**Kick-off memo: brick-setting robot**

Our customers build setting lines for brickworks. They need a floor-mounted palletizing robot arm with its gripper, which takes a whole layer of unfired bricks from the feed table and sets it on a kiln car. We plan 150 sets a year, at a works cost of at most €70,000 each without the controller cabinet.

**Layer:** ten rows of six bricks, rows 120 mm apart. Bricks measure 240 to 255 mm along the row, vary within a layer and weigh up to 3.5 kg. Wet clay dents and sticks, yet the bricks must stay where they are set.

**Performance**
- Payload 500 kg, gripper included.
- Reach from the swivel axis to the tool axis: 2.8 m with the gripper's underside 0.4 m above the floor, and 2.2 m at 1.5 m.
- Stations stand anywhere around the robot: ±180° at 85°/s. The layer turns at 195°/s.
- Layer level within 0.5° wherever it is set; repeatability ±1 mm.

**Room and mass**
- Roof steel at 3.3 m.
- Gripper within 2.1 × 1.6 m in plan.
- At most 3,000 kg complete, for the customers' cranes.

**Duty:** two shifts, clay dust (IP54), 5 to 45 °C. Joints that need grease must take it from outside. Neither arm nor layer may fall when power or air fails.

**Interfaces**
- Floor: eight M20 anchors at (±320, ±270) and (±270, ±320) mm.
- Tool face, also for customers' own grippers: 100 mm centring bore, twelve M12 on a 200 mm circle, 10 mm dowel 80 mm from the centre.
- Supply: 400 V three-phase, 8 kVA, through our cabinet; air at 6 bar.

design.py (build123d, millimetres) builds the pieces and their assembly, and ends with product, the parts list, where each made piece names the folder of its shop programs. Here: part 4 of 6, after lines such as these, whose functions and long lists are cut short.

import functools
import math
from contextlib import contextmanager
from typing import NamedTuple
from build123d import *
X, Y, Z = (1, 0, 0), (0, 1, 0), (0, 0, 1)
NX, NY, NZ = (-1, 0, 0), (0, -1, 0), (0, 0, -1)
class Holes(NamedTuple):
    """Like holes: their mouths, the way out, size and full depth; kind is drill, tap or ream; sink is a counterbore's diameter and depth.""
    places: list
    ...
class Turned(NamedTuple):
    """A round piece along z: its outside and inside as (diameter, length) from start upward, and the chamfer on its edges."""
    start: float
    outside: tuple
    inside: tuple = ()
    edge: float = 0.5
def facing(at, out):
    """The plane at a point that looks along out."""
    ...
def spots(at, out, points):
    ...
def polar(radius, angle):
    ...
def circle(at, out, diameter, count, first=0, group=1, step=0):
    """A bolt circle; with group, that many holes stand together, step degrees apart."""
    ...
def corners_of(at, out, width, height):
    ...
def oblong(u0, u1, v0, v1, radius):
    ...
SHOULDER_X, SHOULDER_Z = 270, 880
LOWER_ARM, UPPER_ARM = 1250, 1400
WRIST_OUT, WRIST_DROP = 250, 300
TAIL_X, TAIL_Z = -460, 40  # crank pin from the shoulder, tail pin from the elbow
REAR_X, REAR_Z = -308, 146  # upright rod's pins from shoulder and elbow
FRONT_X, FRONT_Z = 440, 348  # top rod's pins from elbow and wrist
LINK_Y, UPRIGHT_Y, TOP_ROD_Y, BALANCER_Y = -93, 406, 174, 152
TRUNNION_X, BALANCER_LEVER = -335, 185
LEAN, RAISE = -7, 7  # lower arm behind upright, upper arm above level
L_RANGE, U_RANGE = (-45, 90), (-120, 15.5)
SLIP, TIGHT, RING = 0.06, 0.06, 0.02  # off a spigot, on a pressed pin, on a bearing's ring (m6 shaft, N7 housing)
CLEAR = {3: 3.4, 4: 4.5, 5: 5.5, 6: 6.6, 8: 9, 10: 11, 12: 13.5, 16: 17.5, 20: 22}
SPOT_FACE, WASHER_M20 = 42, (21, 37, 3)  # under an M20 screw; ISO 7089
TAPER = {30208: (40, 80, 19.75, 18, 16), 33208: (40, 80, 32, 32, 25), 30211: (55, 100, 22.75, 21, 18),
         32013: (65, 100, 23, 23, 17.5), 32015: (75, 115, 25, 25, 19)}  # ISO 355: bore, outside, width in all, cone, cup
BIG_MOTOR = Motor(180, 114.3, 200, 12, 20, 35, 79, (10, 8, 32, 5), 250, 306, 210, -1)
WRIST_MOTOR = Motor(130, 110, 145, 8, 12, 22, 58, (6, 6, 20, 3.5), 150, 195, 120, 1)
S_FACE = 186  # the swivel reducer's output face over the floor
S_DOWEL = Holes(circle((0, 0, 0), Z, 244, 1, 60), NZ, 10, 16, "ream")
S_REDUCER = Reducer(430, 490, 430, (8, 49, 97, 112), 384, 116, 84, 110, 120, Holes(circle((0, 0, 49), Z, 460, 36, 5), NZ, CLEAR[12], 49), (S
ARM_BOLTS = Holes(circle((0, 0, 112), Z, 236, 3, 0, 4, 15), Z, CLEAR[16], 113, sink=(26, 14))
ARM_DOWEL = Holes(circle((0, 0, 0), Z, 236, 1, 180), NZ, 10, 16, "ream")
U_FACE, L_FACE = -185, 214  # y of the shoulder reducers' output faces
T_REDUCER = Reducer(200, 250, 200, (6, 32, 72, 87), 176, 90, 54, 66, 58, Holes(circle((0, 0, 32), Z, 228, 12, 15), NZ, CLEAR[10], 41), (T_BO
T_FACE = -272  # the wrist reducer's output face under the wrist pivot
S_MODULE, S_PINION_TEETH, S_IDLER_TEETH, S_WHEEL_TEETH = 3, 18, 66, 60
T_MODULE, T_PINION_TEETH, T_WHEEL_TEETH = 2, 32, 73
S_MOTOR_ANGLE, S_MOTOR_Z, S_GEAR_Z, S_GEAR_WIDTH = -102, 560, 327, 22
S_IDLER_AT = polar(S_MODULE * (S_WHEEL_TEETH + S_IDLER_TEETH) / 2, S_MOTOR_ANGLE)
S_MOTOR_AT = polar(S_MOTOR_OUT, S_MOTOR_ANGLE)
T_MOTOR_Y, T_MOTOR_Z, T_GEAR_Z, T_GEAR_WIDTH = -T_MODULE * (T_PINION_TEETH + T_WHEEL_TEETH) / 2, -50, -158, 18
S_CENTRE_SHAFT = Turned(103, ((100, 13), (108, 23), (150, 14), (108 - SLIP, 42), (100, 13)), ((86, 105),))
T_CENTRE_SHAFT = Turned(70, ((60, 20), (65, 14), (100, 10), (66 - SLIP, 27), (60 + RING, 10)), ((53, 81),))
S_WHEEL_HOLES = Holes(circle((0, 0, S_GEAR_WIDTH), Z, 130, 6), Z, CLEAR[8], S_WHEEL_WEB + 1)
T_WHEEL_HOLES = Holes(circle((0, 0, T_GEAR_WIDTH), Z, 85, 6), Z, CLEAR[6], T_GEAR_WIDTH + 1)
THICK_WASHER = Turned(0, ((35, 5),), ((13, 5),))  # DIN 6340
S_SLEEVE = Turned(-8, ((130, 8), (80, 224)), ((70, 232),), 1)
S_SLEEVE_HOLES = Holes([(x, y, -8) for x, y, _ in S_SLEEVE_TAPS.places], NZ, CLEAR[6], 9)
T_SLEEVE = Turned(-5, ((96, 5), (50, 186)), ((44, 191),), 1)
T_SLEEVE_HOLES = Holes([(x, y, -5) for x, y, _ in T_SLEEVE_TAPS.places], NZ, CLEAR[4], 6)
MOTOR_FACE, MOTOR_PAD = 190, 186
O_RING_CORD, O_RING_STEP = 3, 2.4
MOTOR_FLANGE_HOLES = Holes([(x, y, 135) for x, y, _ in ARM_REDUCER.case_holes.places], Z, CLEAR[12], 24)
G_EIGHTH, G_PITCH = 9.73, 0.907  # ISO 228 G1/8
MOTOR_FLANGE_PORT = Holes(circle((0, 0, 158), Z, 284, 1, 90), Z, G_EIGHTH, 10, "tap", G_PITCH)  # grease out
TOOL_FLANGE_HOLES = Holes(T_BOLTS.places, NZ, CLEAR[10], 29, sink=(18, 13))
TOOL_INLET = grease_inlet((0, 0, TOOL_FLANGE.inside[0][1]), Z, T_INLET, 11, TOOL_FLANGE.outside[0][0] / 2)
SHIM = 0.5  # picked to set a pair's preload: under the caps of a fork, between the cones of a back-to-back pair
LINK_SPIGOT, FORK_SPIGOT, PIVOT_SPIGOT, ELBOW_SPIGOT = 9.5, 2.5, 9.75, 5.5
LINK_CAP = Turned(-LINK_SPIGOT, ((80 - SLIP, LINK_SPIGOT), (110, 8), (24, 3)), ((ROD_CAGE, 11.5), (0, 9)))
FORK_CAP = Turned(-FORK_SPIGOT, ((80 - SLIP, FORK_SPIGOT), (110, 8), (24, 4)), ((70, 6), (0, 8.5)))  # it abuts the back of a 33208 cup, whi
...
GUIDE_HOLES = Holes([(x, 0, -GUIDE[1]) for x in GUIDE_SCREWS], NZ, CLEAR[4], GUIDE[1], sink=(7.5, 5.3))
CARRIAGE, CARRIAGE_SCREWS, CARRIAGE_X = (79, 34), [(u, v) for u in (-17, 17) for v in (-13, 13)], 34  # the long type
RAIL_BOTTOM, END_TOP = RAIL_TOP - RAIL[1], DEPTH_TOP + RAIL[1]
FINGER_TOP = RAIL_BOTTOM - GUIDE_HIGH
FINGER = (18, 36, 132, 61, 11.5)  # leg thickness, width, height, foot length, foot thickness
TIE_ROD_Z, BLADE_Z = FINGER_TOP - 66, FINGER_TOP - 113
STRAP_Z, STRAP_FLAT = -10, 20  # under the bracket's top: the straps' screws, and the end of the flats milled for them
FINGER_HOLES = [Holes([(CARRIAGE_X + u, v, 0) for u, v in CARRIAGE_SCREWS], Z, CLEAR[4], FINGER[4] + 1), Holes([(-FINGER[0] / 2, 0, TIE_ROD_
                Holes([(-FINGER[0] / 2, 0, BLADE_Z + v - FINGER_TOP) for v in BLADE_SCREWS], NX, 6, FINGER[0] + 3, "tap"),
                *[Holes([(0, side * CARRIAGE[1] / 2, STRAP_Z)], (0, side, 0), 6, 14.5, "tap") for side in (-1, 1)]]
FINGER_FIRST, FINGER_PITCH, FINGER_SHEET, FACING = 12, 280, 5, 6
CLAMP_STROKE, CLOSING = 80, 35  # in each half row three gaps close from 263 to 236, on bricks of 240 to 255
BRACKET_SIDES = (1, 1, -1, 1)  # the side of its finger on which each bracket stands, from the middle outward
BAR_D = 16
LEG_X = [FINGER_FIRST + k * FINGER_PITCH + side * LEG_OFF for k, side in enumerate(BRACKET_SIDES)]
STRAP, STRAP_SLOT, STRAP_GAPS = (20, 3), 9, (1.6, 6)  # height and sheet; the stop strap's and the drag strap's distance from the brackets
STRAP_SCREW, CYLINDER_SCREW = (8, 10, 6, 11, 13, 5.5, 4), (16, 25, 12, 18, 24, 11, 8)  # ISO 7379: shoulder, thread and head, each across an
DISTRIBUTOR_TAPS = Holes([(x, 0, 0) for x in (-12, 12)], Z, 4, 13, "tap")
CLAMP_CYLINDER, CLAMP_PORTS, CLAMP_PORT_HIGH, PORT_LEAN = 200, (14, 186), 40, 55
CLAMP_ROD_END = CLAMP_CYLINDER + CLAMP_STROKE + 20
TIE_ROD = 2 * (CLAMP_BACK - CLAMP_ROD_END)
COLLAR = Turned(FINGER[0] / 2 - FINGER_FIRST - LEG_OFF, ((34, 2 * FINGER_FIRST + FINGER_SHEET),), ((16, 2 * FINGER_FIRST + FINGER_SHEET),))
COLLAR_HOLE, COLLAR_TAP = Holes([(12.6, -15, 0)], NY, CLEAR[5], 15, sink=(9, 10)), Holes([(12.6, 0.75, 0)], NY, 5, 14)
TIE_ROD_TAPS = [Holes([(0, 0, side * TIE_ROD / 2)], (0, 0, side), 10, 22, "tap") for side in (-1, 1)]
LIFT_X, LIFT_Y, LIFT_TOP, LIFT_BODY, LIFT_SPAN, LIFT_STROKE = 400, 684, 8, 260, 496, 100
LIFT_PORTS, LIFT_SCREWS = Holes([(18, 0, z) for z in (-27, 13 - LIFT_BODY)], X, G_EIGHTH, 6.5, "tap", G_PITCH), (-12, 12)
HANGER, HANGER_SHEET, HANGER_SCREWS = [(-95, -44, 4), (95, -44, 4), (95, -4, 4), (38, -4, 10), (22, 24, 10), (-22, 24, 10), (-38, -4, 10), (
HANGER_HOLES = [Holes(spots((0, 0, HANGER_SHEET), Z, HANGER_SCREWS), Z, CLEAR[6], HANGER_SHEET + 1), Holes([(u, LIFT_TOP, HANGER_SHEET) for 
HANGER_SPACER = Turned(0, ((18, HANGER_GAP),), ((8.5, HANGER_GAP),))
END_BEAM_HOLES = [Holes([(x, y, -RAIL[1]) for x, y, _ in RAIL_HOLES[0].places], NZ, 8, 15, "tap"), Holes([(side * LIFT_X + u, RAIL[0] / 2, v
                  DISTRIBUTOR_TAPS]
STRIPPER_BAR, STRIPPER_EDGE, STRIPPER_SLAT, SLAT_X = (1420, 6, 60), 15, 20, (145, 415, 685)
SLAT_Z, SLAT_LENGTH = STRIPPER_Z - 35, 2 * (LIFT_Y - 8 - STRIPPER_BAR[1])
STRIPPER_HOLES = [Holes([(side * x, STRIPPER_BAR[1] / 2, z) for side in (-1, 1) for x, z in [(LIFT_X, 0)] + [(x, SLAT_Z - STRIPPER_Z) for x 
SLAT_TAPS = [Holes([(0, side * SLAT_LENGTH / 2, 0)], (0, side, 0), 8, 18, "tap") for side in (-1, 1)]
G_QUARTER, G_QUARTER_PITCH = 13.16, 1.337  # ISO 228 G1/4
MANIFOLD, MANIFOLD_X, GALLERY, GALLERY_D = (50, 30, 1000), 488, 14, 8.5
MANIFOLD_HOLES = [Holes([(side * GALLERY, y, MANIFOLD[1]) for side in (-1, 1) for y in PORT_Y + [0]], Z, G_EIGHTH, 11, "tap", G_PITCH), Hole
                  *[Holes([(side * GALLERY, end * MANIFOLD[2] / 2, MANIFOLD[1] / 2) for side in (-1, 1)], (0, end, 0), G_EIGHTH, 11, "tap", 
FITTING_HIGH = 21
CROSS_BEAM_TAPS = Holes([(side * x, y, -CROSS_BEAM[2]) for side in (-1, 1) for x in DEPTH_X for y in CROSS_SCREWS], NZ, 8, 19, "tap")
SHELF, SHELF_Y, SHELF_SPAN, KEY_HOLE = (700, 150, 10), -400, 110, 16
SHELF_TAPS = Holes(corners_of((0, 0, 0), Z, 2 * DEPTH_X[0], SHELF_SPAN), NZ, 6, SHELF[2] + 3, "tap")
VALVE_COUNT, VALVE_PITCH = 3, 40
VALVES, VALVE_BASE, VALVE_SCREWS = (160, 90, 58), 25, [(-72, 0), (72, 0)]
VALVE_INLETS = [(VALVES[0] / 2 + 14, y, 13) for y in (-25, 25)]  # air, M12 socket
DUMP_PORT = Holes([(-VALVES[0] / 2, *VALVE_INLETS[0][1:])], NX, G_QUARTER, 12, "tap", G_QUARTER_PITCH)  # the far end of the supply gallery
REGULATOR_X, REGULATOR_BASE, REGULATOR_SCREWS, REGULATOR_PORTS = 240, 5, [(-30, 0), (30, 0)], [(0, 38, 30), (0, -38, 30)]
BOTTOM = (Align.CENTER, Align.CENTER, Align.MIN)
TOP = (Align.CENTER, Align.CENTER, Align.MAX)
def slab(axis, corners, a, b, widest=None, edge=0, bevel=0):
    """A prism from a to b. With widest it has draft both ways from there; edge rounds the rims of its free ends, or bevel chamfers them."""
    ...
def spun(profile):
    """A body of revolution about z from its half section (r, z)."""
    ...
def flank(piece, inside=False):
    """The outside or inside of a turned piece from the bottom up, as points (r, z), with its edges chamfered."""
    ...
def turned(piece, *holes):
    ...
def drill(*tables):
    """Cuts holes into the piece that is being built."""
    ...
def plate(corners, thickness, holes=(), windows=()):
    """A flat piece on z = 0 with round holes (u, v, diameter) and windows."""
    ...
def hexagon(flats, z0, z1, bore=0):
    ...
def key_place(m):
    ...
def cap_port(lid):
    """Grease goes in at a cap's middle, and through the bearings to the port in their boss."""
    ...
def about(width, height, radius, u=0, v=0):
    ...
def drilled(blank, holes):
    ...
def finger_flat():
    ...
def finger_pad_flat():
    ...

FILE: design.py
def strap_slot(a, b):
    """In it a shoulder screw goes from a to b."""
    return oblong(min(a, b) - STRAP_SCREW[0] / 2, max(a, b) + STRAP_SCREW[0] / 2, -STRAP_SLOT / 2, STRAP_SLOT / 2, 3)


def stop_strap_flat():
    """Fast to the two middle brackets; its slots end the travel of the sliding ones."""
    return about(2 * LEG_X[2] + 30, STRAP[0], 5), STRAP[1], [(side * LEG_X[0], 0, CLEAR[6]) for side in (-1, 1)], [
        strap_slot(side * LEG_X[k], side * (LEG_X[k] - k * CLOSING)) for side in (-1, 1) for k in (1, 2)]


def drag_strap_flat():
    """Fast to the outer bracket; by it the cylinder draws the sliding ones open, against the stop strap."""
    return oblong(LEG_X[1] - 15, LEG_X[3] + 10, -STRAP[0] / 2, STRAP[0] / 2, 5), STRAP[1], [(LEG_X[3], 0, CLEAR[6])], [strap_slot(LEG_X[k], LEG_X[k] + CLAMP_STROKE) for k in (1, 2)]


def shelf_taps():
    return [Holes(spots((0, 0, SHELF[2]), Z, VALVE_SCREWS) + spots((REGULATOR_X, 0, SHELF[2]), Z, REGULATOR_SCREWS), Z, 5, SHELF[2] + 3, "tap"), SHELF_TAPS]


def valve_shelf_flat():
    """Two holes leave the way open to the screws of the rail under it."""
    return about(*SHELF[:2], 6), SHELF[2], [(side * DEPTH_X[0], ROW_Y[1] - SHELF_Y, KEY_HOLE) for side in (-1, 1)], []


def make_finger():
    return plate(*finger_flat())


def make_finger_pad():
    return plate(*finger_pad_flat())


def make_stop_strap():
    return plate(*stop_strap_flat())


def make_drag_strap():
    return plate(*drag_strap_flat())


def make_hanger_plate():
    return drilled(plate(HANGER, HANGER_SHEET), HANGER_HOLES)


def make_valve_shelf():
    return drilled(plate(*valve_shelf_flat()), shelf_taps())


def make_hanger_spacer():
    return turned(HANGER_SPACER)


def make_tie_rod():
    with BuildPart() as rod:
        Cylinder(BAR_D / 2, TIE_ROD)
        drill(*TIE_ROD_TAPS)
    return rod.part


def make_stripper_bar():
    with BuildPart() as bar:
        with Locations((0, 0, STRIPPER_EDGE)):
            Box(*STRIPPER_BAR, align=TOP)
        drill(*STRIPPER_HOLES)
    return bar.part


def make_stripper_slat():
    with BuildPart() as slat:
        Box(STRIPPER_SLAT, SLAT_LENGTH, STRIPPER_SLAT)
        drill(*SLAT_TAPS)
    return slat.part


def make_manifold():
    width, high, length = MANIFOLD
    with BuildPart() as manifold:
        Box(width, length, high, align=BOTTOM)
        with Locations(*[(side * GALLERY, 0, high / 2) for side in (-1, 1)]):
            Cylinder(GALLERY_D / 2, length, rotation=(90, 0, 0), mode=Mode.SUBTRACT)
        drill(*MANIFOLD_HOLES)
    return manifold.part


def make_guide_rail():
    width, high, length = GUIDE
    with BuildPart() as guide:
        Box(length, width, high, align=(Align.MIN, Align.CENTER, Align.MAX))
        with Locations(*[(length / 2, side * width / 2, -9) for side in (-1, 1)]):
            Box(length, 4, 4, mode=Mode.SUBTRACT)
        drill(GUIDE_HOLES)
    return guide.part


def carriage_taps():
    return Holes([(u, v, -GUIDE_HIGH) for u, v in CARRIAGE_SCREWS], NZ, 4, 6, "tap")


def make_carriage():
    width, high, _ = GUIDE
    with BuildPart() as carriage:
        with Locations((0, 0, -4)):
            Box(*CARRIAGE, GUIDE_HIGH - 4, align=TOP)
        Box(CARRIAGE[0], width + 0.06, high + 0.03, align=TOP, mode=Mode.SUBTRACT)
        with Locations(*[(0, side * (width / 2 + 0.03), -9) for side in (-1, 1)]):
            Box(CARRIAGE[0], 4, 3.94)
        drill(carriage_taps())
    return carriage.part


def make_clamp_cylinder():
    """Along z from its flat rear, with its push-in ports on x."""
    with BuildPart() as barrel:
        add(turned(Turned(0, ((50, 28), (45, CLAMP_CYLINDER - 56), (50, 28)), ((CYLINDER_SCREW[2], 21), (0, 46), (40, CLAMP_STROKE + 25), (16.06, 28)), 1)))
        with Locations(*[facing((22, 0, z), X) for z in CLAMP_PORTS]):
            Cylinder(7, CLAMP_PORT_HIGH - 22, align=BOTTOM)
    return barrel.part


def make_clamp_piston():
    return turned(Turned(CLAMP_CYLINDER - 53, ((39.94, 25), (16, CLAMP_ROD_END - CLAMP_CYLINDER + 28), (10, 18))))


def make_lift_cylinder():
    """It hangs down from its rear tang, with its ports on x."""
    with BuildPart() as barrel:
        add(turned(Turned(-LIFT_BODY, ((34, 26), (29, LIFT_BODY - 66), (34, 26)), ((12.06, 26), (25, LIFT_STROKE + 20), (0, LIFT_BODY - LIFT_STROKE - 60)), 1)))
        add(slab("y", oblong(-21, 21, -16, 11, 6), -8, 8))
        drill(Holes([(u, 8, 0) for u in LIFT_SCREWS], Y, CLEAR[8], 16))
        with Locations(*[facing(at, X) for at in LIFT_PORTS.places]):
            Cylinder(8, 5, align=TOP)
        drill(LIFT_PORTS)
    return barrel.part


def make_lift_piston():
    with BuildPart() as piston:
        add(turned(Turned(14 - LIFT_SPAN, ((15, 24), (12, LIFT_SPAN - LIFT_BODY - 12), (24.94, 20)))))
        add(slab("y", oblong(-11, 11, -LIFT_SPAN - 11, 16 - LIFT_SPAN, 6), -8, 8))
        drill(Holes([(0, 8, -LIFT_SPAN)], Y, 8.1, 16))
    return piston.part


def make_shaft_collar():
    with BuildPart() as collar:
        add(turned(COLLAR, COLLAR_HOLE, COLLAR_TAP))
        Box(20, 1.5, 40, align=(Align.MIN, Align.CENTER, Align.CENTER), mode=Mode.SUBTRACT)
    return collar.part


def make_shoulder_screw(d, length, thread, reach, head, high, key):
    """Its shoulder stands on z = 0."""
    with BuildPart() as screw:
        add(turned(Turned(-reach, ((thread, reach), (d, length), (head, high)), edge=0.3)))
        add(hexagon(key, length + 0.4 * high, length + high), mode=Mode.SUBTRACT)
    return screw.part


def make_hose_fitting():
    with BuildPart() as fitting:
        add(spun([(3, -6), (G_EIGHTH / 2, -6), (G_EIGHTH / 2, 0), (6.5, 0), (6.5, FITTING_HIGH), (3, FITTING_HIGH)]))
        add(hexagon(14, 0, 5, 8))
    return fitting.part


def make_flow_control():
    """A fitting with a needle and a check valve: air passes freely toward the cylinder, and is throttled as it leaves."""
    with BuildPart() as fitting:
        add(make_hose_fitting())
        with Locations(facing((5, 0, 11), X)):
            add(turned(Turned(0, ((8, 6), (4, 3), (9, 4)))))
    return fitting.part


def make_dump_valve():
    """Shut, with its lever on top and its silencer at the far end."""
    with BuildPart() as valve:
        add(turned(Turned(-10, ((G_QUARTER, 10), (17, 42), (15, 24)), ((8, 22), (0, 54)))))
        add(hexagon(21, 0, 42))
        with Locations(facing((0, -10, 21), NY)):
            Cylinder(6, 12, align=BOTTOM)
        add(slab("y", oblong(-9, 52, 13, 29, 6), -25, -21))
    return valve.part


def valve_ports():
    """Ports A and B of the valves, on top."""
    return [((k - 1) * VALVE_PITCH, y, VALVES[2] + 10) for k in range(VALVE_COUNT) for y in (-14, 14)]


def make_valve_terminal():
    length, width, high = VALVES
    with BuildPart() as terminal:
        add(plate(about(length, width, 3), VALVE_BASE, [(u, v, CLEAR[5]) for u, v in VALVE_SCREWS]))
        with GridLocations(VALVE_PITCH, 0, VALVE_COUNT, 1):
            Box(VALVE_PITCH - 6, width + 30, high, align=BOTTOM)
        with Locations(*valve_ports()):
            Cylinder(7, 10, align=TOP)
        with Locations(*[facing(at, X) for at in VALVE_INLETS]):
            Cylinder(8, 14, align=TOP)
        drill(DUMP_PORT)
    return terminal.part


def distributor_ports():
    """Inlet, left and right outlet of each of its two galleries, with the way that the hose leaves."""
    return [[((x, -22, z), NY), ((-45, y, z), NX), ((45, y, z), X)] for x, y, z in ((-24, 0, 10), (24, 0, 27))]


def make_distributor():
    with BuildPart() as block:
        add(plate(about(70, 24, 2), 36, [(x, 0, CLEAR[4]) for x, _, _ in DISTRIBUTOR_TAPS.places]))
        with Locations(*[facing(*port) for gallery in distributor_ports() for port in gallery]):
            Cylinder(7, 10, align=TOP)
    return block.part


def make_regulator():
    with BuildPart() as regulator:
        add(plate(about(76, 40, 4), REGULATOR_BASE, [(u, v, CLEAR[5]) for u, v in REGULATOR_SCREWS]))
        Box(44, 44, 50, align=BOTTOM)
        add(turned(Turned(50, ((40, 20), (34, 28)), edge=2)))
        with Locations(*map(facing, REGULATOR_PORTS, (Y, NY))):
            Cylinder(9, 20, align=TOP)
    return regulator.part


# ---- Where each copy goes, on which body, and in what order
# Screws are class 12.9. Threadlocker on screws and nuts, and liquid gasket on the flat faces of grease rooms, caps and base cover, are not listed
# Seals, wrapped bushes and dowels are oversize as sold; they are pressed in, but drawn at their nominal sizes

places, bodies, joins, joints, loops, springs, order = {}, {"base": []}, [], [], [], [], []
stops, drives, cylinders, fittings = [], [], {}, {}
benches = [order]
HOME = Location()
SHOULDER = Pos(SHOULDER_X, 0, SHOULDER_Z)


def point(frame, at=(0, 0, 0)):
    return [round(v, 4) for v in (frame * Pos(*at)).position]


def way(frame, direction=Z):
    return [round(v, 6) for v in (frame * Pos(*direction)).position - frame.position]


def seated(frame, at, out):
    return frame * facing(at, out).location


def up(frame, z, flipped=False):
    return frame * Pos(0, 0, z) * Rot(180 * flipped, 0, 0)


LOWER, CRANK = SHOULDER * Rot(0, LEAN, 0), SHOULDER * Rot(0, -RAISE, 0)
ELBOW = Pos(*point(LOWER, (0, 0, LOWER_ARM)))
UPPER, LINK = ELBOW * Rot(0, -RAISE, 0), Pos(*point(CRANK, (TAIL_X, 0, TAIL_Z))) * Rot(0, LEAN, 0)
WRIST = Pos(*point(UPPER, (UPPER_ARM, 0, 0)))
TOOL = WRIST * Pos(WRIST_OUT, 0, -WRIST_DROP)
UPRIGHT = SHOULDER * Pos(REAR_X, UPRIGHT_Y, REAR_Z) * Rot(0, LEAN, 0)
TOP_ROD = ELBOW * Pos(FRONT_X, TOP_ROD_Y, FRONT_Z) * Rot(0, 90 - RAISE, 0)
BALANCER = Pos(TRUNNION_X, BALANCER_Y, SHOULDER_Z) * Rot(0, 90 - math.degrees(math.asin(polar(BALANCER_LEVER, LEAN)[1] / BALANCER_SPAN)), 0)
S_AXIS, T_AXIS = Pos(0, 0, S_FACE), WRIST * Pos(WRIST_OUT, 0, T_FACE)
L_AXIS, U_AXIS = seated(SHOULDER, (0, L_FACE, 0), Y) * Rot(0, 0, 180), seated(SHOULDER, (0, U_FACE, 0), NY)
MOTORS = {"S": Pos(*S_MOTOR_AT, S_MOTOR_Z) * Rot(0, 0, S_MOTOR_ANGLE + 90), "L": up(L_AXIS, MOTOR_FACE), "U": up(U_AXIS, MOTOR_FACE),
          "T": WRIST * Pos(WRIST_OUT, T_MOTOR_Y, T_MOTOR_Z) * Rot(0, 0, 90)}
SADDLE_FRAMES = [Pos(x, y, SADDLE_Z) * Rot(0, 0, angle) for x, y, angle in SADDLES]
SWITCHES = [seated(HOME, (-math.sqrt((CAM_RADIUS + SWITCH_GAP) ** 2 - SWITCH_Y ** 2), side * SWITCH_Y, SWITCH_Z), X) for side in (-1, 1)]
UNION, STAY = up(T_AXIS, flank(T_SLEEVE)[-1][1]), seated(WRIST, *STAY_FOOT) * Rot(0, 0, 180)
PANEL = up(seated(HOME, (BOX_FACE, 0, BOX_MIDDLE), NX) * Rot(0, 0, 180), SQUEEZED)
HATCH = PANEL * Pos(*HATCH_AT, PANEL_SHEET + SQUEEZED)
BONDS = {"lower arm earth": (LOWER, LOWER_EARTH, NZ), "casing earth": (UPPER, CASING_EARTH, X), "forearm earth": (UPPER, FOREARM_EARTH, X)}  # and the way that each wire leaves


def fit(piece, body, *frames):
    """Places copies of a piece on a body, and gives their names."""
    known = places.setdefault(piece, [])
    names = [f"{piece}-{len(known) + k + 1}" for k in range(len(frames))]
    known += frames
    bodies.setdefault(body, []).extend(names)
    return names


def put(names, side=None, travel=0):
    benches[-1].append({"put": names, **({"from": list(side), "travel": travel} if side else {})})
    return names


def lead(names, *moves):
    """Puts copies whose way in has corners; the moves go from their place outward."""
    benches[-1].append({"put": names, "path": [list(move) for move in moves]})


@contextmanager
def group(name, side=None, travel=0, moves=()):
    """What is built aside, and then put in as one."""
    benches.append([])
    yield
    steps = benches.pop()
    benches[-1].append({"group": name, "steps": steps})
    if moves:
        lead(["@" + name], *moves)
    else:
        put(["@" + name], side, travel)


def join(how, names, others):
    joins.extend([name, others[k % len(others)], how] for k, name in enumerate(names))
    return names


def screws(d, length, body, frames, holes, lift=0, travel=0):
    """A socket screw in each hole of each frame, its head lift over the hole's mouth."""
    frames = frames if isinstance(frames, list) else [frames]
    lift -= holes.sink[1] if holes.sink else 0
    names = fit(f"Screw M{d}x{length}", body, *[up(seated(frame, at, holes.out), lift) for frame in frames for at in holes.places])
    return put(names, way(frames[0], holes.out), travel or length + 10)


def hinge(name, on, moves, frame, axis=Z, **more):
    joints.append({"name": name, "type": "hinge", "on": on, "moves": moves, "at": point(frame), "axis": way(frame, axis), **more})


def slide(name, on, frame, axis, span, **more):
    joints.append({"name": name, "type": "slide", "on": on, "moves": name, "at": point(frame), "axis": way(frame, axis), "range": span, **more})


def spring(piece, frame, length, body, other):
    """A compression spring from its seat on body, along the frame's z, to the other body."""
    name, = fit(piece, body, frame)
    springs.append({"copy": name, "from": [body, point(frame)], "to": [other, point(up(frame, length))]})
    return name


def taper_bearing(size, frame, housing, shaft, side, travel):
    """Housing and shaft are (body, copy); gives the cone."""
    cup, cone = fit(f"Bearing {size} cup", housing[0], frame), fit(f"Bearing {size} cone", shaft[0], frame)
    put(cup + cone, side, travel)
    join("press", cup, [housing[1]])
    return join("press", cone, [shaft[1]]) if shaft[1] else cone


def bearing(size, frame, housing, shaft, side, travel):
    """Without a housing's copy, the outer ring floats in its bore."""
    outer, inner = fit(f"Bearing {size} outer ring", housing[0], frame), fit(f"Bearing {size} inner ring", shaft[0], frame)
    put(outer + join("press", inner, [shaft[1]]), side, travel)
    if housing[1]:
        join("press", outer, [housing[1]])


def seal(size, frame, housing, side, travel):
    join("press", put(fit(f"Seal {size}", housing[0], frame), side, travel), [housing[1]])


def shim(size, body, frame, travel):
    put(fit(f"Shim {size}", body, up(frame, -SHIM)), way(frame), travel)


def plugs(piece, body, frame, *ports):
    for holes in ports:
        if holes.kind == "tap":
            put(fit(piece, body, *[seated(frame, at, holes.out) for at in holes.places]), way(frame, holes.out), 30)


def cap(piece, body, frame, holes, lid=None):
    put(fit(piece, body, frame), way(frame), 70)
    screws(*((6, 20) if holes.d == CLEAR[6] else (8, 25)), body, frame, holes)
    if lid:
        plugs("Pivot plug", body, frame, cap_port(lid))


def end_plate(body, frame, piece="End plate", size=END_PLATE):
    put(fit(piece, body, frame), way(frame), 15)
    put(fit("Screw M12x30", body, up(frame, size.outside[0][1])), way(frame), 35)


def zero_plates(body, frame, seats):
    for place in seats:
        seat = seated(frame, *place)
        put(fit("Zero plate", body, seat), way(seat), 20)
        screws(5, 10, body, seat, Holes(spots((0, 0, COVER_SHEET), Z, ZERO_SCREWS), Z, 5, 0))


def motor(axis, kind, m, body, gear, spin=0):
    """A motor with its keyed gear."""
    frame, rotor = MOTORS[axis], f"{axis} rotor"
    shaft = frame * Rot(0, 0, spin)
    put([name for part in ("stator", "brake", "encoder") for name in fit(f"{kind} {part}", body, frame)] + fit(f"{kind} rotor", rotor, shaft))
    put(fit(f"O-ring {int(m.pilot)}x3", body, up(frame, -O_RING_STEP / 2)), way(frame, NZ), m.reach + 10)
    put(fit(f"Key {m.key[0]}x{m.key[1]}", rotor, shaft * key_place(m)), way(shaft, X), 20)
    gear(shaft)
    put(fit("Screw M8x25", rotor, up(shaft, -m.reach - 11, True)), way(frame, NZ), 180)
    hinge(rotor, body, rotor, frame)


def motor_screws(axis, m, body, length):
    screws(m.screw, length, body, MOTORS[axis], Holes(circle((0, 0, m.flange), Z, m.bolts, 4, 45), Z, m.screw, 0), travel=m.length)


def reducer(kind, case, carrier):
    """Case and carrier are (body, frame)."""
    return fit(f"{kind} case", *case) + fit(f"{kind} carrier", *carrier) + fit(f"{kind} gear train", *carrier)


def hollow_reducer(kind, frame, case, carrier, centre, shaft):
    """It comes with its centre gear, which is (body, frame), and the bearing under that gear's shaft."""
    gear, seat = fit(f"{kind} centre gear", *centre), up(frame, shaft.start)
    put(reducer(kind, (case, frame), (carrier, frame)) + gear + fit(f"{kind} bearing outer ring", carrier, seat) + fit(f"{kind} bearing inner ring", centre[0], seat))
    return gear

def fit_base():
    put(fit("Base", "base", HOME))
    plugs("Pivot plug", "base", HOME, *BASE_INLET)
    stop = Pos(*STOP_AT)
    join("press", put(fit("Dowel 16x40", "base", *[stop * Pos(x, y, -20) for x, y, _ in STOP_DOWELS.places]), Z, 30), ["Base-1"])
    put(fit("Stop block", "base", stop), Z, 40)
    screws(12, 30, "base", stop, STOP_SCREWS)
    put(fit("Swivel switch", "base", *SWITCHES), X, 80)
    lead(fit("Switch nut", "base", *[seated(HOME, (BOX_INSIDE, side * SWITCH_Y, SWITCH_Z), NX) for side in (-1, 1)]), (-26, 0, 0), (0, 0, -50), (-150, 0, 0))
    for k, corner in enumerate(BRACKET_CORNERS):
        with group(f"transport bracket {k + 1}", Z, 100):
            post = put(fit("Bracket post", "base", up(corner, BRACKET_HIGH / 2) * Rot(0, 90, 0)))
            foot = join("weld", put(fit("Bracket foot", "base", up(corner, BASE_PLATE)), way(corner, NX), 30), post)  # MAG fillets
            gusset = put(fit("Bracket gusset", "base", seated(corner, (0, BRACKET_SHEET / 2, BASE_PLATE + BRACKET_SHEET), NY)), Z, 30)
            join("weld", gusset * 2, post + foot)
            join("weld", put(fit("Bracket cap", "base", up(corner, BRACKET_HIGH)), Z, 30), post)
        eye, ring = Pos(*point(up(corner, BRACKET_HIGH + BRACKET_CAP[1]))) * Rot(0, 0, 105), f"eye ring {k + 1}"
        put(fit("Eye bolt", "base", eye) + fit("Eye ring", ring, eye), Z, 40)
        hinge(ring, "base", ring, up(eye, SWIVEL_BOLT.outside[2][1]), holds_by="load")
    screws(12, 30, "base", HOME, BRACKET_TAPS, BRACKET_SHEET)


def fit_swivel_stop():
    pivot = Pos(*DOG_AT)
    dog, = put(fit("Swivel dog", "swivel dog", pivot), X, 60)
    put(fit("Dog pin", "turret", up(pivot, 0, True)), Z, 70)
    end_plate("turret", up(pivot, SKIRT_Z - DOG_AT[2], True), "Thick washer", THICK_WASHER)
    hinge("swivel dog", "turret", "swivel dog", up(pivot, DOG_THICK / 2), range=[-DOG_SWING, DOG_SWING])  # the stop block swings it aside at each end of the swivel
    stops.extend({"joint": "swivel dog", "at": at, "between": [dog, "Turret-1"]} for at in (-DOG_SWING, DOG_SWING))


def fit_swivel():
    geared, turret = S_AXIS * Rot(0, 0, S_MOTOR_ANGLE), ("turret", "Turret-1")
    join("press", put(fit("Dowel 10x28", "base", up(S_AXIS * Pos(*S_DOWEL.places[0]), -14)), Z, 30), ["Base-1"])
    hinge("swivel", "base", "turret", S_AXIS, range=[-180, 180])
    with group("turret", Z, 300):
        put(fit("Turret", "turret", HOME))
        idler = Pos(*S_IDLER_AT, S_GEAR_Z) * Rot(0, 0, S_MOTOR_ANGLE + 180 / S_IDLER_TEETH)
        with group("idler", moves=[(0, 0, -2), (-S_IDLER_AT[0], -S_IDLER_AT[1], 0), (0, 0, -260)]):
            gear, pin = ("S idler", *put(fit("Swivel idler", "S idler", idler))), ("turret", *fit("Idler pin", "turret", idler))
            bearing(6205, up(idler, -2), gear, pin, NZ, 30)
            put(fit("Idler spacer", "turret", up(idler, 13)), Z, 75)
            bearing(6205, up(idler, 17), gear, pin, Z, 70)
            put(fit("Idler spacer", "turret", up(idler, 32)), Z, 55)
        put([pin[1]], NZ, 130)
        end_plate("turret", Pos(*S_IDLER_AT, DECK_BOSS_Z), "Thick washer", THICK_WASHER)
        with group("swivel reducer", NZ, 260):
            centre = hollow_reducer("Swivel reducer", S_AXIS, "turret", "base", ("S wheel", geared), S_CENTRE_SHAFT)
            wheel = up(geared, S_GEAR_Z - S_FACE)
            put(fit("Swivel wheel", "S wheel", wheel), Z, 80)
            screws(8, 20, "S wheel", wheel, S_WHEEL_HOLES)
        screws(12, 70, "turret", S_AXIS, S_REDUCER.case_holes)
        bearing(61820, Pos(0, 0, DECK_BOSS_Z - 31), turret, ("S wheel", *centre), Z, 60)
        seal("80x125x13", up(HOME, DECK_BOSS_Z - 3, True), turret, Z, 40)
        fit_swivel_stop()
    put(fit("Washer M20", "base", *[seated(HOME, at, NZ) for at in BASE_SCREWS.places]), NZ, 160)
    screws(20, 70, "base", HOME, BASE_SCREWS, WASHER_M20[2], 230)
    with group("swivel sleeve", NZ, 480):
        sleeve = put(fit("Swivel sleeve", "base", S_AXIS))
        for mouth in (up(S_AXIS, S_SLEEVE.start, True), up(S_AXIS, flank(S_SLEEVE)[-1][1])):
            join("press", put(fit("Sleeve bush", "base", mouth), way(mouth), 40), sleeve)
    screws(6, 20, "base", S_AXIS, S_SLEEVE_HOLES, travel=210)
    put(fit("Base cover", "base", up(HOME, BASE_COVER_TAPS.places[0][2] - FLOOR_SHEET)), NZ, 20)
    screws(4, 10, "base", HOME, BASE_COVER_TAPS, FLOOR_SHEET)
    hinge("S wheel", "turret", "S wheel", S_AXIS)
    hinge("S idler", "turret", "S idler", idler)

    def pinion(shaft):
        with group("swivel pinion", NZ, 90):
            put(fit("Swivel pinion", "S rotor", shaft))
            bearing(6210, up(shaft, -66), ("turret", None), ("S rotor", "Swivel pinion-1"), Z, 70)
    seal("65x85x10", up(MOTORS["S"], -70, True), turret, Z, 100)
    with group("swivel motor", Z, 220):
        motor("S", "Motor", BIG_MOTOR, "turret", pinion, -90)
    motor_screws("S", BIG_MOTOR, "turret", 40)
    plugs("Grease plug", "turret", HOME, TURRET_PORTS)
    plugs("Pivot plug", "turret", HOME, *rod_vent(TURRET_ROD))
    for holes in LARGE_BUFFER_TAPS:
        put(fit("Large buffer", "turret", *[seated(HOME, at, holes.out) for at in holes.places]), holes.out, 40)
    for seat in SHORT_BUFFER_SEATS:
        put(fit("Short buffer", "turret", seat), way(seat), 40)
        screws(8, 20, "turret", seat, SHORT_BUFFER_HOLES, travel=60)
    put(fit("Cable saddle", "turret", *SADDLE_FRAMES), Z, 260)
    screws(6, 12, "turret", HOME, SADDLE_TAPS, SADDLE[0], 260)
    zero_plates("turret", HOME, TURRET_ZEROS)


def link_pivot(frame, ears):
    """A stepped pin pressed into the rear link, in a bearing in each ear."""
    near, far = (seated(frame, (TAIL_X, LINK_Y, TAIL_Z), out) for out in (NY, Y))
    pin = join("press", put(fit("Link pin", "rear link", near), NY, 200), ["Rear link-1"])
    put(fit("Link spacer", "rear link", up(far, LINK_HALF)), Y, 90)
    for side in (near, far):
        seal("60x80x8", up(side, LINK_EAR[0] + 2), ears, way(side), 90)
        taper_bearing(33208, up(side, LINK_EAR[1] - FORK_SPIGOT - SHIM, True), ears, ("rear link", pin[0]), way(side), 80)
        shim("70x80", ears[0], up(side, LINK_EAR[1] - FORK_SPIGOT), 70)
        cap("Fork cap", ears[0], up(side, LINK_EAR[1]), LINK_CAP_HOLES, FORK_CAP)


def fit_shoulder():
    # the controller keeps the arms 30 to 169.5 degrees apart, and the gripper off turret and floor; "after" names one place of the other arm from which the whole range is open
    hinge("lower arm", "turret", "lower arm", SHOULDER, Y, range=[a - LEAN for a in L_RANGE], after={"upper arm": -12 - RAISE})
    hinge("upper arm", "turret", "crank", SHOULDER, NY, range=[a - RAISE for a in U_RANGE], after={"lower arm": 62 - LEAN})
    hinge("crank pin", "crank", "rear link", LINK * Pos(0, LINK_Y, 0), Y)
    outputs = {"L": seated(LOWER, (0, L_FACE, 0), Y), "U": seated(CRANK, (0, U_FACE, 0), NY)}
    with group("arm and crank", Z, 700):
        put(fit("Crank", "crank", CRANK))
        join("press", put(fit("Dowel 16x40", "crank", *[up(seated(CRANK, at, NY), -20) for at in WEIGHT_DOWELS]), NY, 30), ["Crank-1"])
        put(fit("Counterweight", "crank", CRANK), NY, 60)
        screws(20, 80, "crank", CRANK, WEIGHT_SCREWS)
        journal = seated(CRANK, (0, CRANK_HUB_Y[1], 0), Y)
        join("press", put(fit("Crank journal", "crank", journal), Y, 40), ["Crank-1"])
        screws(10, 25, "crank", journal, CRANK_JOURNAL_HOLES, travel=90)
        bearing(22216, up(journal, 20), ("lower arm", None), ("crank", "Crank journal-1"), Y, 50)
        plugs("Pivot plug", "crank", CRANK, *CRANK_VENTS, *CRANK_INLET)
        put(fit("Rear link", "rear link", LINK), way(CRANK), 200)
        link_pivot(CRANK, ("crank", "Crank-1"))
        with group("lower arm", Y, 200):
            put(fit("Lower arm", "lower arm", LOWER))
            put(fit("Buffer", "lower arm", seated(LOWER, *DAMPER)), way(LOWER, DAMPER[1]), 40)
            plugs("Pivot plug", "lower arm", LOWER, *LOWER_VENTS, LOWER_INLET)
            zero_plates("lower arm", LOWER, LOWER_ZEROS)
    pin = seated(LOWER, (-BALANCER_LEVER, INNER_LUG_Y[0], 0), NY)
    put(fit("Balancer pin", "lower arm", pin), NY, 110)
    screws(6, 20, "lower arm", pin, BALANCER_PIN_HOLES)
    for axis, frame, body in (("L", L_AXIS, "lower arm"), ("U", U_AXIS, "crank")):
        with group(f"{axis} reducer", way(frame), 200):
            unit = put(reducer("Arm reducer", ("turret", frame), (body, outputs[axis])))
            join("press", put(fit("Dowel 10x28", body, up(outputs[axis] * Pos(*ARM_DOWEL.places[0]), -14)), way(frame, NZ), 30), unit[1:2])
        screws(16, 120, body, outputs[axis], ARM_BOLTS, travel=190)
        with group(f"{axis} flange", way(frame), 80):
            flange = put(fit("Motor flange", "turret", frame))
            seal("50x72x8", up(frame, MOTOR_FACE - 17, True), ("turret", flange[0]), way(frame), 40)
            plugs("Grease plug", "turret", frame, MOTOR_FLANGE_PORT)
        screws(12, 75, "turret", frame, MOTOR_FLANGE_HOLES)
        with group(f"{axis} motor", way(frame), 130):
            motor(axis, "Motor", BIG_MOTOR, "turret", lambda shaft: put(fit("Arm reducer input gear", f"{axis} rotor", shaft), way(shaft, NZ), 90))
        motor_screws(axis, BIG_MOTOR, "turret", 40)


def fit_balancer():
    axis, back, seat = way(BALANCER), way(BALANCER, NZ), up(BALANCER, SPRING_SEAT_Z)
    eye = up(BALANCER, BALANCER_SPAN) * Plane(origin=(0, 0, 0), x_dir=NZ, z_dir=Y).location
    pads = [seated(BALANCER, (0, side * DRUM_PAD, 0), (0, side, 0)) for side in (-1, 1)]
    with group("balancer", way(Rot(0, -20, 0)), 420):
        drum = put(fit("Balancer drum", "balancer", BALANCER))
        join("weld", put(fit("Balancer head", "balancer", BALANCER), axis, 40), drum)  # MAG fillets
        welded = [join("weld", put(fit("Trunnion pad", "balancer", pad), way(pad), 40), drum) for pad in pads]
        for pad, names in zip(pads, welded):
            middle = up(pad, -TRUNNION_BEARING[3] / 2)
            put(join("press", fit("Bearing GE35 outer ring", "balancer", middle), names) + fit("Bearing GE35 inner ring", "turret", middle), way(pad), 40)
        front = up(BALANCER, DRUM_FRONT)
        with group("rod guide", axis, 150):
            guide = put(fit("Rod guide", "balancer", front))
            wiper = flank(ROD_GUIDE)[-1][1] - ROD_GUIDE.inside[-1][1]
            for mouth in (up(front, ROD_GUIDE.start), up(front, wiper, True)):
                join("press", put(fit("Rod bush", "balancer", mouth), way(mouth, NZ), 60), guide)
            join("press", put(fit("Rod wiper", "balancer", up(front, wiper)), axis, 20), guide)
        screws(8, 25, "balancer", front, ROD_GUIDE_HOLES)
        # a press squeezes the springs while the eye goes on, and a stay holds the rod until the arm is pinned to it; both are tools, left out of the order
        put([spring(name, up(seat, SPRING_LENGTH + k * SPRING_STEP, True), SPRING_LENGTH, "balancer", "balancer rod") for k, name in enumerate(("Outer spring", "Middle spring", "Inner spring"))], back, 540)
        with group("balancer rod", back, 640):
            rod = put(fit("Balancer rod", "balancer rod", seat))
            join("press", put(fit("Spring seat", "balancer rod", seat), back, 80), rod)
            put(fit("Rod nut", "balancer rod", up(seat, SPRING_SEAT.start + SPRING_SEAT.inside[0][1], True)), back, 40)
        with group("balancer eye", axis, 50):
            put(fit("Balancer eye", "balancer rod", eye))
            put(join("press", fit("Bearing NNF5008 outer ring", "balancer rod", eye), ["Balancer eye-1"]) + fit("Bearing NNF5008 inner ring", "lower arm", eye), Y, 50)
        put(fit("Balancer lid", "balancer", BALANCER), back, 50)
        for holes in DRUM_SCREWS:
            screws(6, 12, "balancer", BALANCER, holes)
        put(fit("Balancer cover", "balancer", up(BALANCER, DRUM_LID.start, True)), back, 20)
        screws(6, 10, "balancer", BALANCER, LID_COVER_TAPS, COVER_SHEET)
    for at, out, *_ in TRUNNION_SEATS:
        cap("Trunnion", "turret", seated(HOME, at, out), TRUNNION_HOLES)
    put(fit("Set screw", "turret", *[Pos(*at) * Pos(0, 0, -SLIP / 2) for at in TRUNNION_LOCKS.places]), Z, 50)
    hinge("trunnions", "turret", "balancer", BALANCER, Y)
    slide("balancer rod", "balancer", BALANCER, Z, [-3, 212])
    loops.append({"between": ["balancer rod", "lower arm"], "at": point(eye), "axis": Y})


def cover(body, frame, place):
    seat = seated(frame, *place)
    put(fit("Arm gasket", body, seat), way(seat), 30)
    put(fit("Arm cover", body, up(seat, SQUEEZED)), way(seat), 30)
    screws(6, 16, body, seat, Holes(corners_of((0, 0, SQUEEZED + COVER_SHEET), Z, *COVER_SCREWS), Z, 6, 0))


def fit_upper_arm():
    with group("upper arm", way(LOWER), 300):
        put(fit("Elbow casing", "upper arm", UPPER))
        join("press", put(fit("Dowel 10x28", "upper arm", *[up(seated(UPPER, at, X), -14) for at in ARM_DOWELS]), way(UPPER, X), 30), ["Elbow casing-1"])
        put(fit("Forearm", "upper arm", UPPER), way(UPPER, X), 40)
        screws(12, 40, "upper arm", UPPER, CASING_HOLES[0], ARM_FLANGE)
        plugs("Pivot plug", "upper arm", UPPER, *CASING_VENTS)
    ears, (near, far) = ("lower arm", "Lower arm-1"), (seated(LOWER, (0, 0, LOWER_ARM), out) for out in (NY, Y))
    shaft, = join("press", put(fit("Elbow shaft", "upper arm", seated(ELBOW, (0, 0, 0), Y)), Y, 350), ["Elbow casing-1"])
    put(fit("Elbow spacer", "upper arm", up(near, PRONG[1])), NY, 80)
    for side in (near, far):
        seal("90x115x12", up(side, EAR[0] + 2), ears, way(side), 190)
        taper_bearing(32015, up(side, EAR[1] - ELBOW_SPIGOT - SHIM, True), ears, ("upper arm", shaft), way(side), 180)
        shim("105x115", "lower arm", up(side, EAR[1] - ELBOW_SPIGOT), 150)
    cap("Elbow cap", "lower arm", up(near, EAR[1]), ELBOW_CAP_HOLES, ELBOW_CAP)
    with group("elbow ring", Y, 150):
        ring = put(fit("Elbow ring", "lower arm", up(far, EAR[1])))
        seal("72x95x10", up(far, EAR[1] + 11, True), ("lower arm", *ring), NY, 30)
    screws(8, 25, "lower arm", up(far, EAR[1]), ELBOW_CAP_HOLES)
    link_pivot(UPPER, ("upper arm", "Elbow casing-1"))
    hinge("elbow", "lower arm", "upper arm", ELBOW, Y)
    loops.append({"between": ["rear link", "upper arm"], "at": point(UPPER, (TAIL_X, LINK_Y, TAIL_Z)), "axis": Y})


def taper_pair(size, frame, boss_of, kind, spacers, shims):
    """Back to back from the inner cup's seat outward; boss_of is the boss's body and copy, and the pin's body."""
    (_, _, total, cone, cup), out, pin = TAPER[size], way(frame), (boss_of[2], None)
    taper_bearing(size, up(frame, cup, True), boss_of, pin, out, 100)
    for ring, body, z, spacer, washer in zip(("cup", "cone"), boss_of[::2], (cup, cup + cone - total), spacers, shims):
        put(fit(f"{kind} {ring} spacer", body, up(frame, z)), out, 80)
        shim(washer, body, up(frame, z + spacer.outside[0][1] + SHIM), 50)
    taper_bearing(size, up(frame, cup + spacers[0].outside[0][1] + SHIM), boss_of, pin, out, 50)


def rod_bearings(frame, boss_of):
    """Frame lies on the cap's seat."""
    seal("60x75x8", up(frame, 1 - BOSS_LENGTH), boss_of, way(frame, NZ), 20)
    put(fit("Rod seal sleeve", boss_of[2], up(frame, -BOSS_LENGTH - EYE_GAP)), way(frame, NZ), 25)
    taper_pair(30208, up(frame, -ROD_BORE), boss_of, "Rod", (ROD_CUP_SPACER, ROD_CONE_SPACER), ("70x80", "40x48"))


def rod_pin(frame, boss_of):
    put(fit("Rod pin", boss_of[2], up(frame, 0, True)), way(frame), 130)
    end_plate(boss_of[2], up(frame, -BOSS_LENGTH - EYE_GAP - EYE_WIDTH, True))
    cap("Link cap", boss_of[0], frame, LINK_CAP_HOLES, LINK_CAP)


def fit_wrist():
    geared, housing, deck = T_AXIS * Rot(0, 0, -90), ("wrist", "Wrist housing-1"), WRIST * Pos(WRIST_OUT, 0, WRIST_DECK[0])
    hinge("wrist", "upper arm", "wrist", WRIST, Y)
    hinge("flange", "wrist", "gripper", T_AXIS, range=[-360, 360])
    hinge("T wheel", "wrist", "T wheel", T_AXIS)
    with group("wrist", X, 250):
        put(fit("Wrist housing", "wrist", WRIST))
        put(fit("Side cover", "wrist", seated(WRIST, *SIDE_COVER)), NY, 20)
        screws(6, 16, "wrist", WRIST, Holes(corners_of(*SIDE_COVER, *SIDE_COVER_SCREWS), NY, 6, 0), COVER_SHEET)
        put(fit("Union stay", "wrist", STAY), Z, 200)
        screws(6, 12, "wrist", STAY, Holes(spots((0, 0, UNION_STAY[0]), Z, SADDLE_SCREWS), Z, 6, 0))
        seal("50x65x8", up(deck, 20, True), housing, NZ, 110)
        with group("wrist reducer", NZ, 110):
            centre = hollow_reducer("Wrist reducer", T_AXIS, "wrist", "gripper", ("T wheel", geared), T_CENTRE_SHAFT)
            wheel = up(geared, T_GEAR_Z - T_FACE)
            put(fit("Wrist wheel", "T wheel", wheel), Z, 50)
            screws(6, 25, "T wheel", wheel, T_WHEEL_HOLES)
            bearing(61812, deck, ("wrist", None), ("T wheel", *centre), Z, 30)
        screws(10, 65, "wrist", T_AXIS, T_REDUCER.case_holes)
        put(fit("Wrist sleeve", "gripper", T_AXIS), NZ, 180)
        screws(4, 12, "gripper", T_AXIS, T_SLEEVE_HOLES)
        put(join("clamp", fit("Rotary union rotor", "gripper", UNION), ["Wrist sleeve-1"]) + fit("Rotary union stator", "wrist", UNION), Z, 120)
        put(fit("Tool flange", "gripper", TOOL), NZ, 40)
        screws(10, 30, "gripper", TOOL, TOOL_FLANGE_HOLES, travel=50)
        plugs("Pivot plug", "gripper", TOOL, *TOOL_INLET)
        seal("70x90x10", up(MOTORS["T"], -14, True), housing, Z, 40)
        with group("wrist motor", Z, 150):
            motor("T", "Wrist motor", WRIST_MOTOR, "wrist", lambda shaft: put(fit("Wrist pinion", "T rotor", shaft), NZ, 70), 180 / T_PINION_TEETH)
        motor_screws("T", WRIST_MOTOR, "wrist", 30)
        plugs("Grease plug", "wrist", WRIST, *WRIST_PORTS)
        plugs("Pivot plug", "wrist", WRIST, *WRIST_VENTS)
        put(fit("Wrist cover", "wrist", seated(WRIST, *WRIST_COVER)), X, 20)
        screws(6, 16, "wrist", WRIST, WRIST_HOLES[-1], COVER_SHEET)
    for out in (NY, Y):  # a stub in each prong of the forearm, with its bearing in the ear outside it
        side = seated(WRIST, (0, 0, 0), out)
        stub, = join("press", put(fit("Stub", "upper arm", up(side, PRONG[1])), out, 130), ["Forearm-1"])
        seal("80x100x10", up(side, EAR[0] + 3), housing, out, 80)
        taper_bearing(30211, up(side, EAR[1] - PIVOT_SPIGOT - SHIM, True), housing, ("upper arm", stub), out, 70)
        shim("90x100", "wrist", up(side, EAR[1] - PIVOT_SPIGOT), 40)
        cap("Wrist cap", "wrist", up(side, EAR[1]), WRIST_CAP_HOLES, WRIST_CAP)

def fit_levelling():
    hub, plate_of = seated(ELBOW, (0, 0, 0), Y), ("triangle", "Triangle-1")
    with group("triangle", Y, 130):
        put(fit("Triangle", "triangle", ELBOW))
        seal("72x95x10", up(hub, HUB_Y[0]), plate_of, NY, 30)
        taper_pair(32013, up(hub, HUB_Y[1] - HUB_BORE), (*plate_of, "upper arm"), "Hub", (HUB_CUP_SPACER, HUB_CONE_SPACER), ("90x100", "65x73"))
        plugs("Pivot plug", "triangle", ELBOW, *TRIANGLE_VENTS)
    cone_face = up(hub, HUB_Y[1] - PIVOT_SPIGOT + TAPER[32013][2] - TAPER[32013][4])
    cap("Hub plate", "upper arm", cone_face, HUB_PLATE_HOLES)
    cap("Triangle cap", "triangle", up(hub, HUB_Y[1]), WRIST_CAP_HOLES, TRIANGLE_CAP)
    eye = Plane(origin=(0, 0, 0), x_dir=Z, z_dir=Y).location
    bosses = [(seated(frame, *seats[0][:2]), boss_of) for frame, seats, boss_of in (
        (HOME, TURRET_ROD, ("turret", "Turret-1", "upright rod")), (ELBOW, TRIANGLE_REAR, (*plate_of, "upright rod")),
        (ELBOW, TRIANGLE_FRONT, (*plate_of, "top rod")), (WRIST, WRIST_ROD, ("wrist", "Wrist housing-1", "top rod")))]
    for frame, boss_of in bosses:
        rod_bearings(frame, boss_of)
    with group("upright rod", way(UPRIGHT, NX), 150):
        tube = put(fit("Upright tube", "upright rod", up(UPRIGHT, EYE_NECK)))
        for end in (UPRIGHT, up(UPRIGHT, LOWER_ARM, True)):
            join("weld", put(fit("Rod eye", "upright rod", end * eye), way(end, NZ), 30), tube)  # MAG butt weld, on pins in a jig
    halves = [TOP_ROD, up(TOP_ROD, UPPER_ARM, True)]
    with group("top rod", way(UPPER), 200):
        for k, half in enumerate(halves):
            with group(f"top rod half {k + 1}", way(half, NZ), 30):
                tube = put(fit("Top tube", "top rod", up(half, EYE_NECK)))
                join("weld", put(fit("Rod eye", "top rod", half * eye), way(half, NZ), 30), tube)
                join("weld", put(fit("Rod flange", "top rod", up(half, UPPER_ARM / 2, True)), way(half), 30), tube)
        screws(10, 45, "top rod", up(TOP_ROD, UPPER_ARM / 2), ROD_FLANGE_HOLES)
        put(fit("Nut M10", "top rod", *[up(TOP_ROD, UPPER_ARM / 2, True) * Pos(*at) for at in ROD_FLANGE_HOLES.places]), way(TOP_ROD, NZ), 25)
    for frame, boss_of in bosses:
        rod_pin(frame, boss_of)
    hinge("triangle", "upper arm", "triangle", up(hub, HUB_Y[0]))
    hinge("upright rod", "turret", "upright rod", UPRIGHT, Y)
    hinge("top rod", "triangle", "top rod", TOP_ROD, Y)
    loops.append({"between": ["upright rod", "triangle"], "at": point(up(UPRIGHT, LOWER_ARM)), "axis": Y})
    loops.append({"between": ["top rod", "wrist"], "at": point(up(TOP_ROD, UPPER_ARM)), "axis": Y})
    for name, body, frame, tube, (_, start, length) in (("Top rod pad", "top rod", TOP_ROD, "Top tube-1", TOP_PAD), ("Upright rod pad", "upright rod", UPRIGHT, "Upright tube-1", UPRIGHT_PAD)):
        for half in (frame, up(frame, 2 * start + length) * Rot(0, 180, 0)):
            join("glue", put(fit(name, body, half), way(half, X), 45), [tube])


def fit_covers():
    put(fit("Screw M5x8", "base", up(seated(HOME, BASE_EARTH, NX), 1)), NX, 130)
    for frame, tap, _ in BONDS.values():
        put(fit("Screw M5x8", "lower arm" if frame is LOWER else "upper arm", up(seated(frame, tap.places[0], tap.out), 1)), way(frame, tap.out), 200)
    cover("lower arm", LOWER, LOWER_COVER)
    cover("upper arm", UPPER, CASING_COVER)
    cover("upper arm", UPPER, FOREARM_COVER)
    put(fit("Connector gasket", "base", up(PANEL, -SQUEEZED)), NX, 30)
    outside = up(PANEL, PANEL_SHEET)
    with group("connector plate", NX, 80):
        put(fit("Connector plate", "base", PANEL))
        sockets = [outside * Pos(*at) for at in PANEL_SOCKETS.values()]
        put(fit("Panel socket", "base", *sockets), NX, 30)
        screws(4, 10, "base", sockets, Holes(corners_of((0, 0, 5), Z, *SOCKET_SCREWS), Z, 4, 0), travel=40)
        put(fit("Air inlet", "base", outside * Pos(*AIR_INLET)), NX, 40)
        put(fit("Screw M5x6", "base", up(PANEL * Pos(*EARTH_AT), -1, True)), X, 20)
    screws(6, 16, "base", outside, Holes(spots((0, 0, 0), Z, PANEL_SCREWS), Z, 6, 0))
    put(fit("Battery gasket", "base", up(HATCH, -SQUEEZED)), NX, 40)
    with group("battery cover", NX, 80):
        put(fit("Battery cover", "base", HATCH))
        board, pack = (HATCH * Pos(*at) * Rot(0, 180, 0) for at in ((*BOARD_AT, -10), BATTERY_AT))
        put(fit("Standoff", "base", *[board * Pos(*at) for at in corners_of((0, 0, -10), Z, *BOARD_SCREWS)]), X, 20)
        put(fit("Battery board", "base", board), X, 20)
        screws(3, 6, "base", board, Holes(corners_of((0, 0, 1.6), Z, *BOARD_SCREWS), Z, 3, 0))
        put(fit("Battery pack", "base", pack), X, 20)
        screws(4, 8, "base", pack, Holes(spots((0, 0, 3), Z, BATTERY_SCREWS), Z, 4, 0), travel=30)
    screws(4, 12, "base", HATCH, Holes(corners_of((0, 0, PANEL_SHEET), Z, *HATCH_SCREWS), Z, 4, 0), travel=40)


HANDS = {"right": Rot(0, 0, 0), "left": Rot(0, 0, 180)}
HALVES = {side: TOOL * hand for side, hand in HANDS.items()}
ENDS = {side: up(half, END_TOP) for side, half in HALVES.items()}


def fit_gripper_frame():
    wall, cross = DEPTH_BEAM[2], [TOOL * Pos(0, side * CROSS_Y, CROSS_TOP) for side in (-1, 1)]
    inner, outer = (fit("Depth beam", "gripper", *[half * Pos(x, 0, DEPTH_TOP - DEPTH_BEAM[1] / 2) * Rot(0, 0, 90) for half in HALVES.values()]) for x in DEPTH_X)
    braces = [half * Pos(0, BRACE_Y, BRACE_Z) for half in HALVES.values()]
    heels = [brace * Rot(0, turn, 0) * Pos(-BRACE[0] / 2, 0) for turn in (180, 0) for brace in braces]
    beams = fit("Cross beam", "gripper", *cross)
    put(beams[:1])
    for (side, half), tube, plates in zip(HALVES.items(), inner, (heels[::3], heels[1:3])):
        with group(f"{side} inner beam", NZ, 30):
            put([tube])
            put(fit("Brace plate", "gripper", *plates), way(half, NX), 30)
            screws(6, 16, "gripper", plates, BRACE_PLATE_TAPS, wall, 60)
    put(outer, NZ, 30)
    screws(8, 20, "gripper", cross[0], CROSS_BEAM_TAPS, wall, 150)
    put(beams[1:], Z, 30)
    screws(8, 20, "gripper", cross[1], CROSS_BEAM_TAPS, wall, 150)
    join("press", put(fit("Dowel 10x28", "gripper", *[up(top, -14) for top in cross]), Z, 30), beams)
    for k, brace in enumerate(braces):
        put(fit("Brace", "gripper", brace), Z, 60)
        screws(12, 30, "gripper", heels[k::2], BRACE_PLATE_BOLT)
    put(fit("Valve shelf", "gripper", up(SHELF_TOP, -SHELF[2])), Z, 80)
    screws(6, 16, "gripper", up(SHELF_TOP, -SHELF[2]), SHELF_TAPS, wall, 150)
    ends = [half * Pos(0, END_Y, 0) for half in ENDS.values()]
    put(fit("End beam", "gripper", *ends), Z, 30)
    screws(8, 16, "gripper", ends, END_BEAM_HOLES[0], DEPTH_BEAM[2], 150)


def finger_body(side, row, k):
    return f"{side} {('inner finger', 'middle finger', 'clamp')[k - 1]} {row + 1}" if k else "gripper"


def fingers_at(stroke):
    """Every finger's place, when like bricks share the cylinders' stroke."""
    return {finger_body(side, row, k): stroke * k / 3 for side in HANDS for row in range(ROWS) for k in (1, 2, 3)}


def bracket_frame(side, row, k):
    return TOOL * Pos(0, ROW_Y[row]) * HANDS[side] * Pos(LEG_X[k], 0, FINGER_TOP) * Rot(0, 0, 90 - 90 * BRACKET_SIDES[k])


def fit_finger(side, row, k):
    """A finger with its pads, on its bracket."""
    body, frame = finger_body(side, row, k), bracket_frame(side, row, k)
    sheet = seated(frame, (-FINGER[0] / 2 - FINGER_SHEET, 0, BLADE_Z - FINGER_TOP), X)
    with group(f"row {row + 1}, {side} finger {k + 1}", NZ, 100):
        finger = put(fit("Finger", body, sheet))
        for z, out in [(-FACING, NZ)] * (k > 0) + [(FINGER_SHEET, Z)] * (k < 3):
            join("glue", put(fit("Finger pad", body, up(sheet, z)), way(sheet, out), 20), finger)
        bracket = put(fit("Finger bracket", body, frame), way(frame, X), 20)
        screws(6, 20, body, frame, FINGER_HOLES[2], FINGER_SHEET)
        for hand in {0: (1,), 3: (-1, 1)}.get(k, ()):
            mouth = seated(frame, (hand * FINGER[0] / 2, 0, TIE_ROD_Z - FINGER_TOP), (hand, 0, 0))
            join("press", put(fit("Damping bush", body, mouth), way(mouth), 20), bracket)
    screws(4, 16 if k else 20, body, frame, FINGER_HOLES[0]._replace(out=NZ), FINGER[4], 25)


def fit_straps(row):
    """The sliding fingers float until the bricks or the drag strap move them, so that each half row closes on its own bricks."""
    flats = seated(TOOL, (0, ROW_Y[row] + CARRIAGE[1] / 2, FINGER_TOP + STRAP_Z), Y)
    fixed = Holes([(hand * LEG_X[0], 0, 0) for hand in (-1, 1)], Z, 6, 0)
    put(fit("Washer M6", "gripper", *[flats * Pos(*at) for at in fixed.places]), Y, 20)
    stop, = put(fit("Stop strap", "gripper", up(flats, STRAP_GAPS[0])), Y, 20)
    screws(6, 16, "gripper", flats, fixed, STRAP_GAPS[0] + STRAP[1])
    for side, hand in HANDS.items():
        half, clamp = flats * hand, finger_body(side, row, 3)
        put(fit("Strap spacer", clamp, half * Pos(LEG_X[3], 0)), Y, 20)
        drag, = put(fit("Drag strap", clamp, up(half, STRAP_GAPS[1])), Y, 20)
        screws(6, 20, clamp, half, Holes([(LEG_X[3], 0, 0)], Z, 6, 0), STRAP_GAPS[1] + STRAP[1])
        for k in (1, 2):
            body = finger_body(side, row, k)
            pin, = put(fit("Shoulder screw", body, half * Pos(LEG_X[k], 0)), Y, 30)
            slide(body, "gripper", bracket_frame(side, row, k), (-BRACKET_SIDES[k], 0, 0), [0, k * CLOSING], after={clamp: CLAMP_STROKE}, holds_by="load")
            stops.extend({"joint": body, "at": at, "between": [pin, stop]} for at in (0, k * CLOSING))
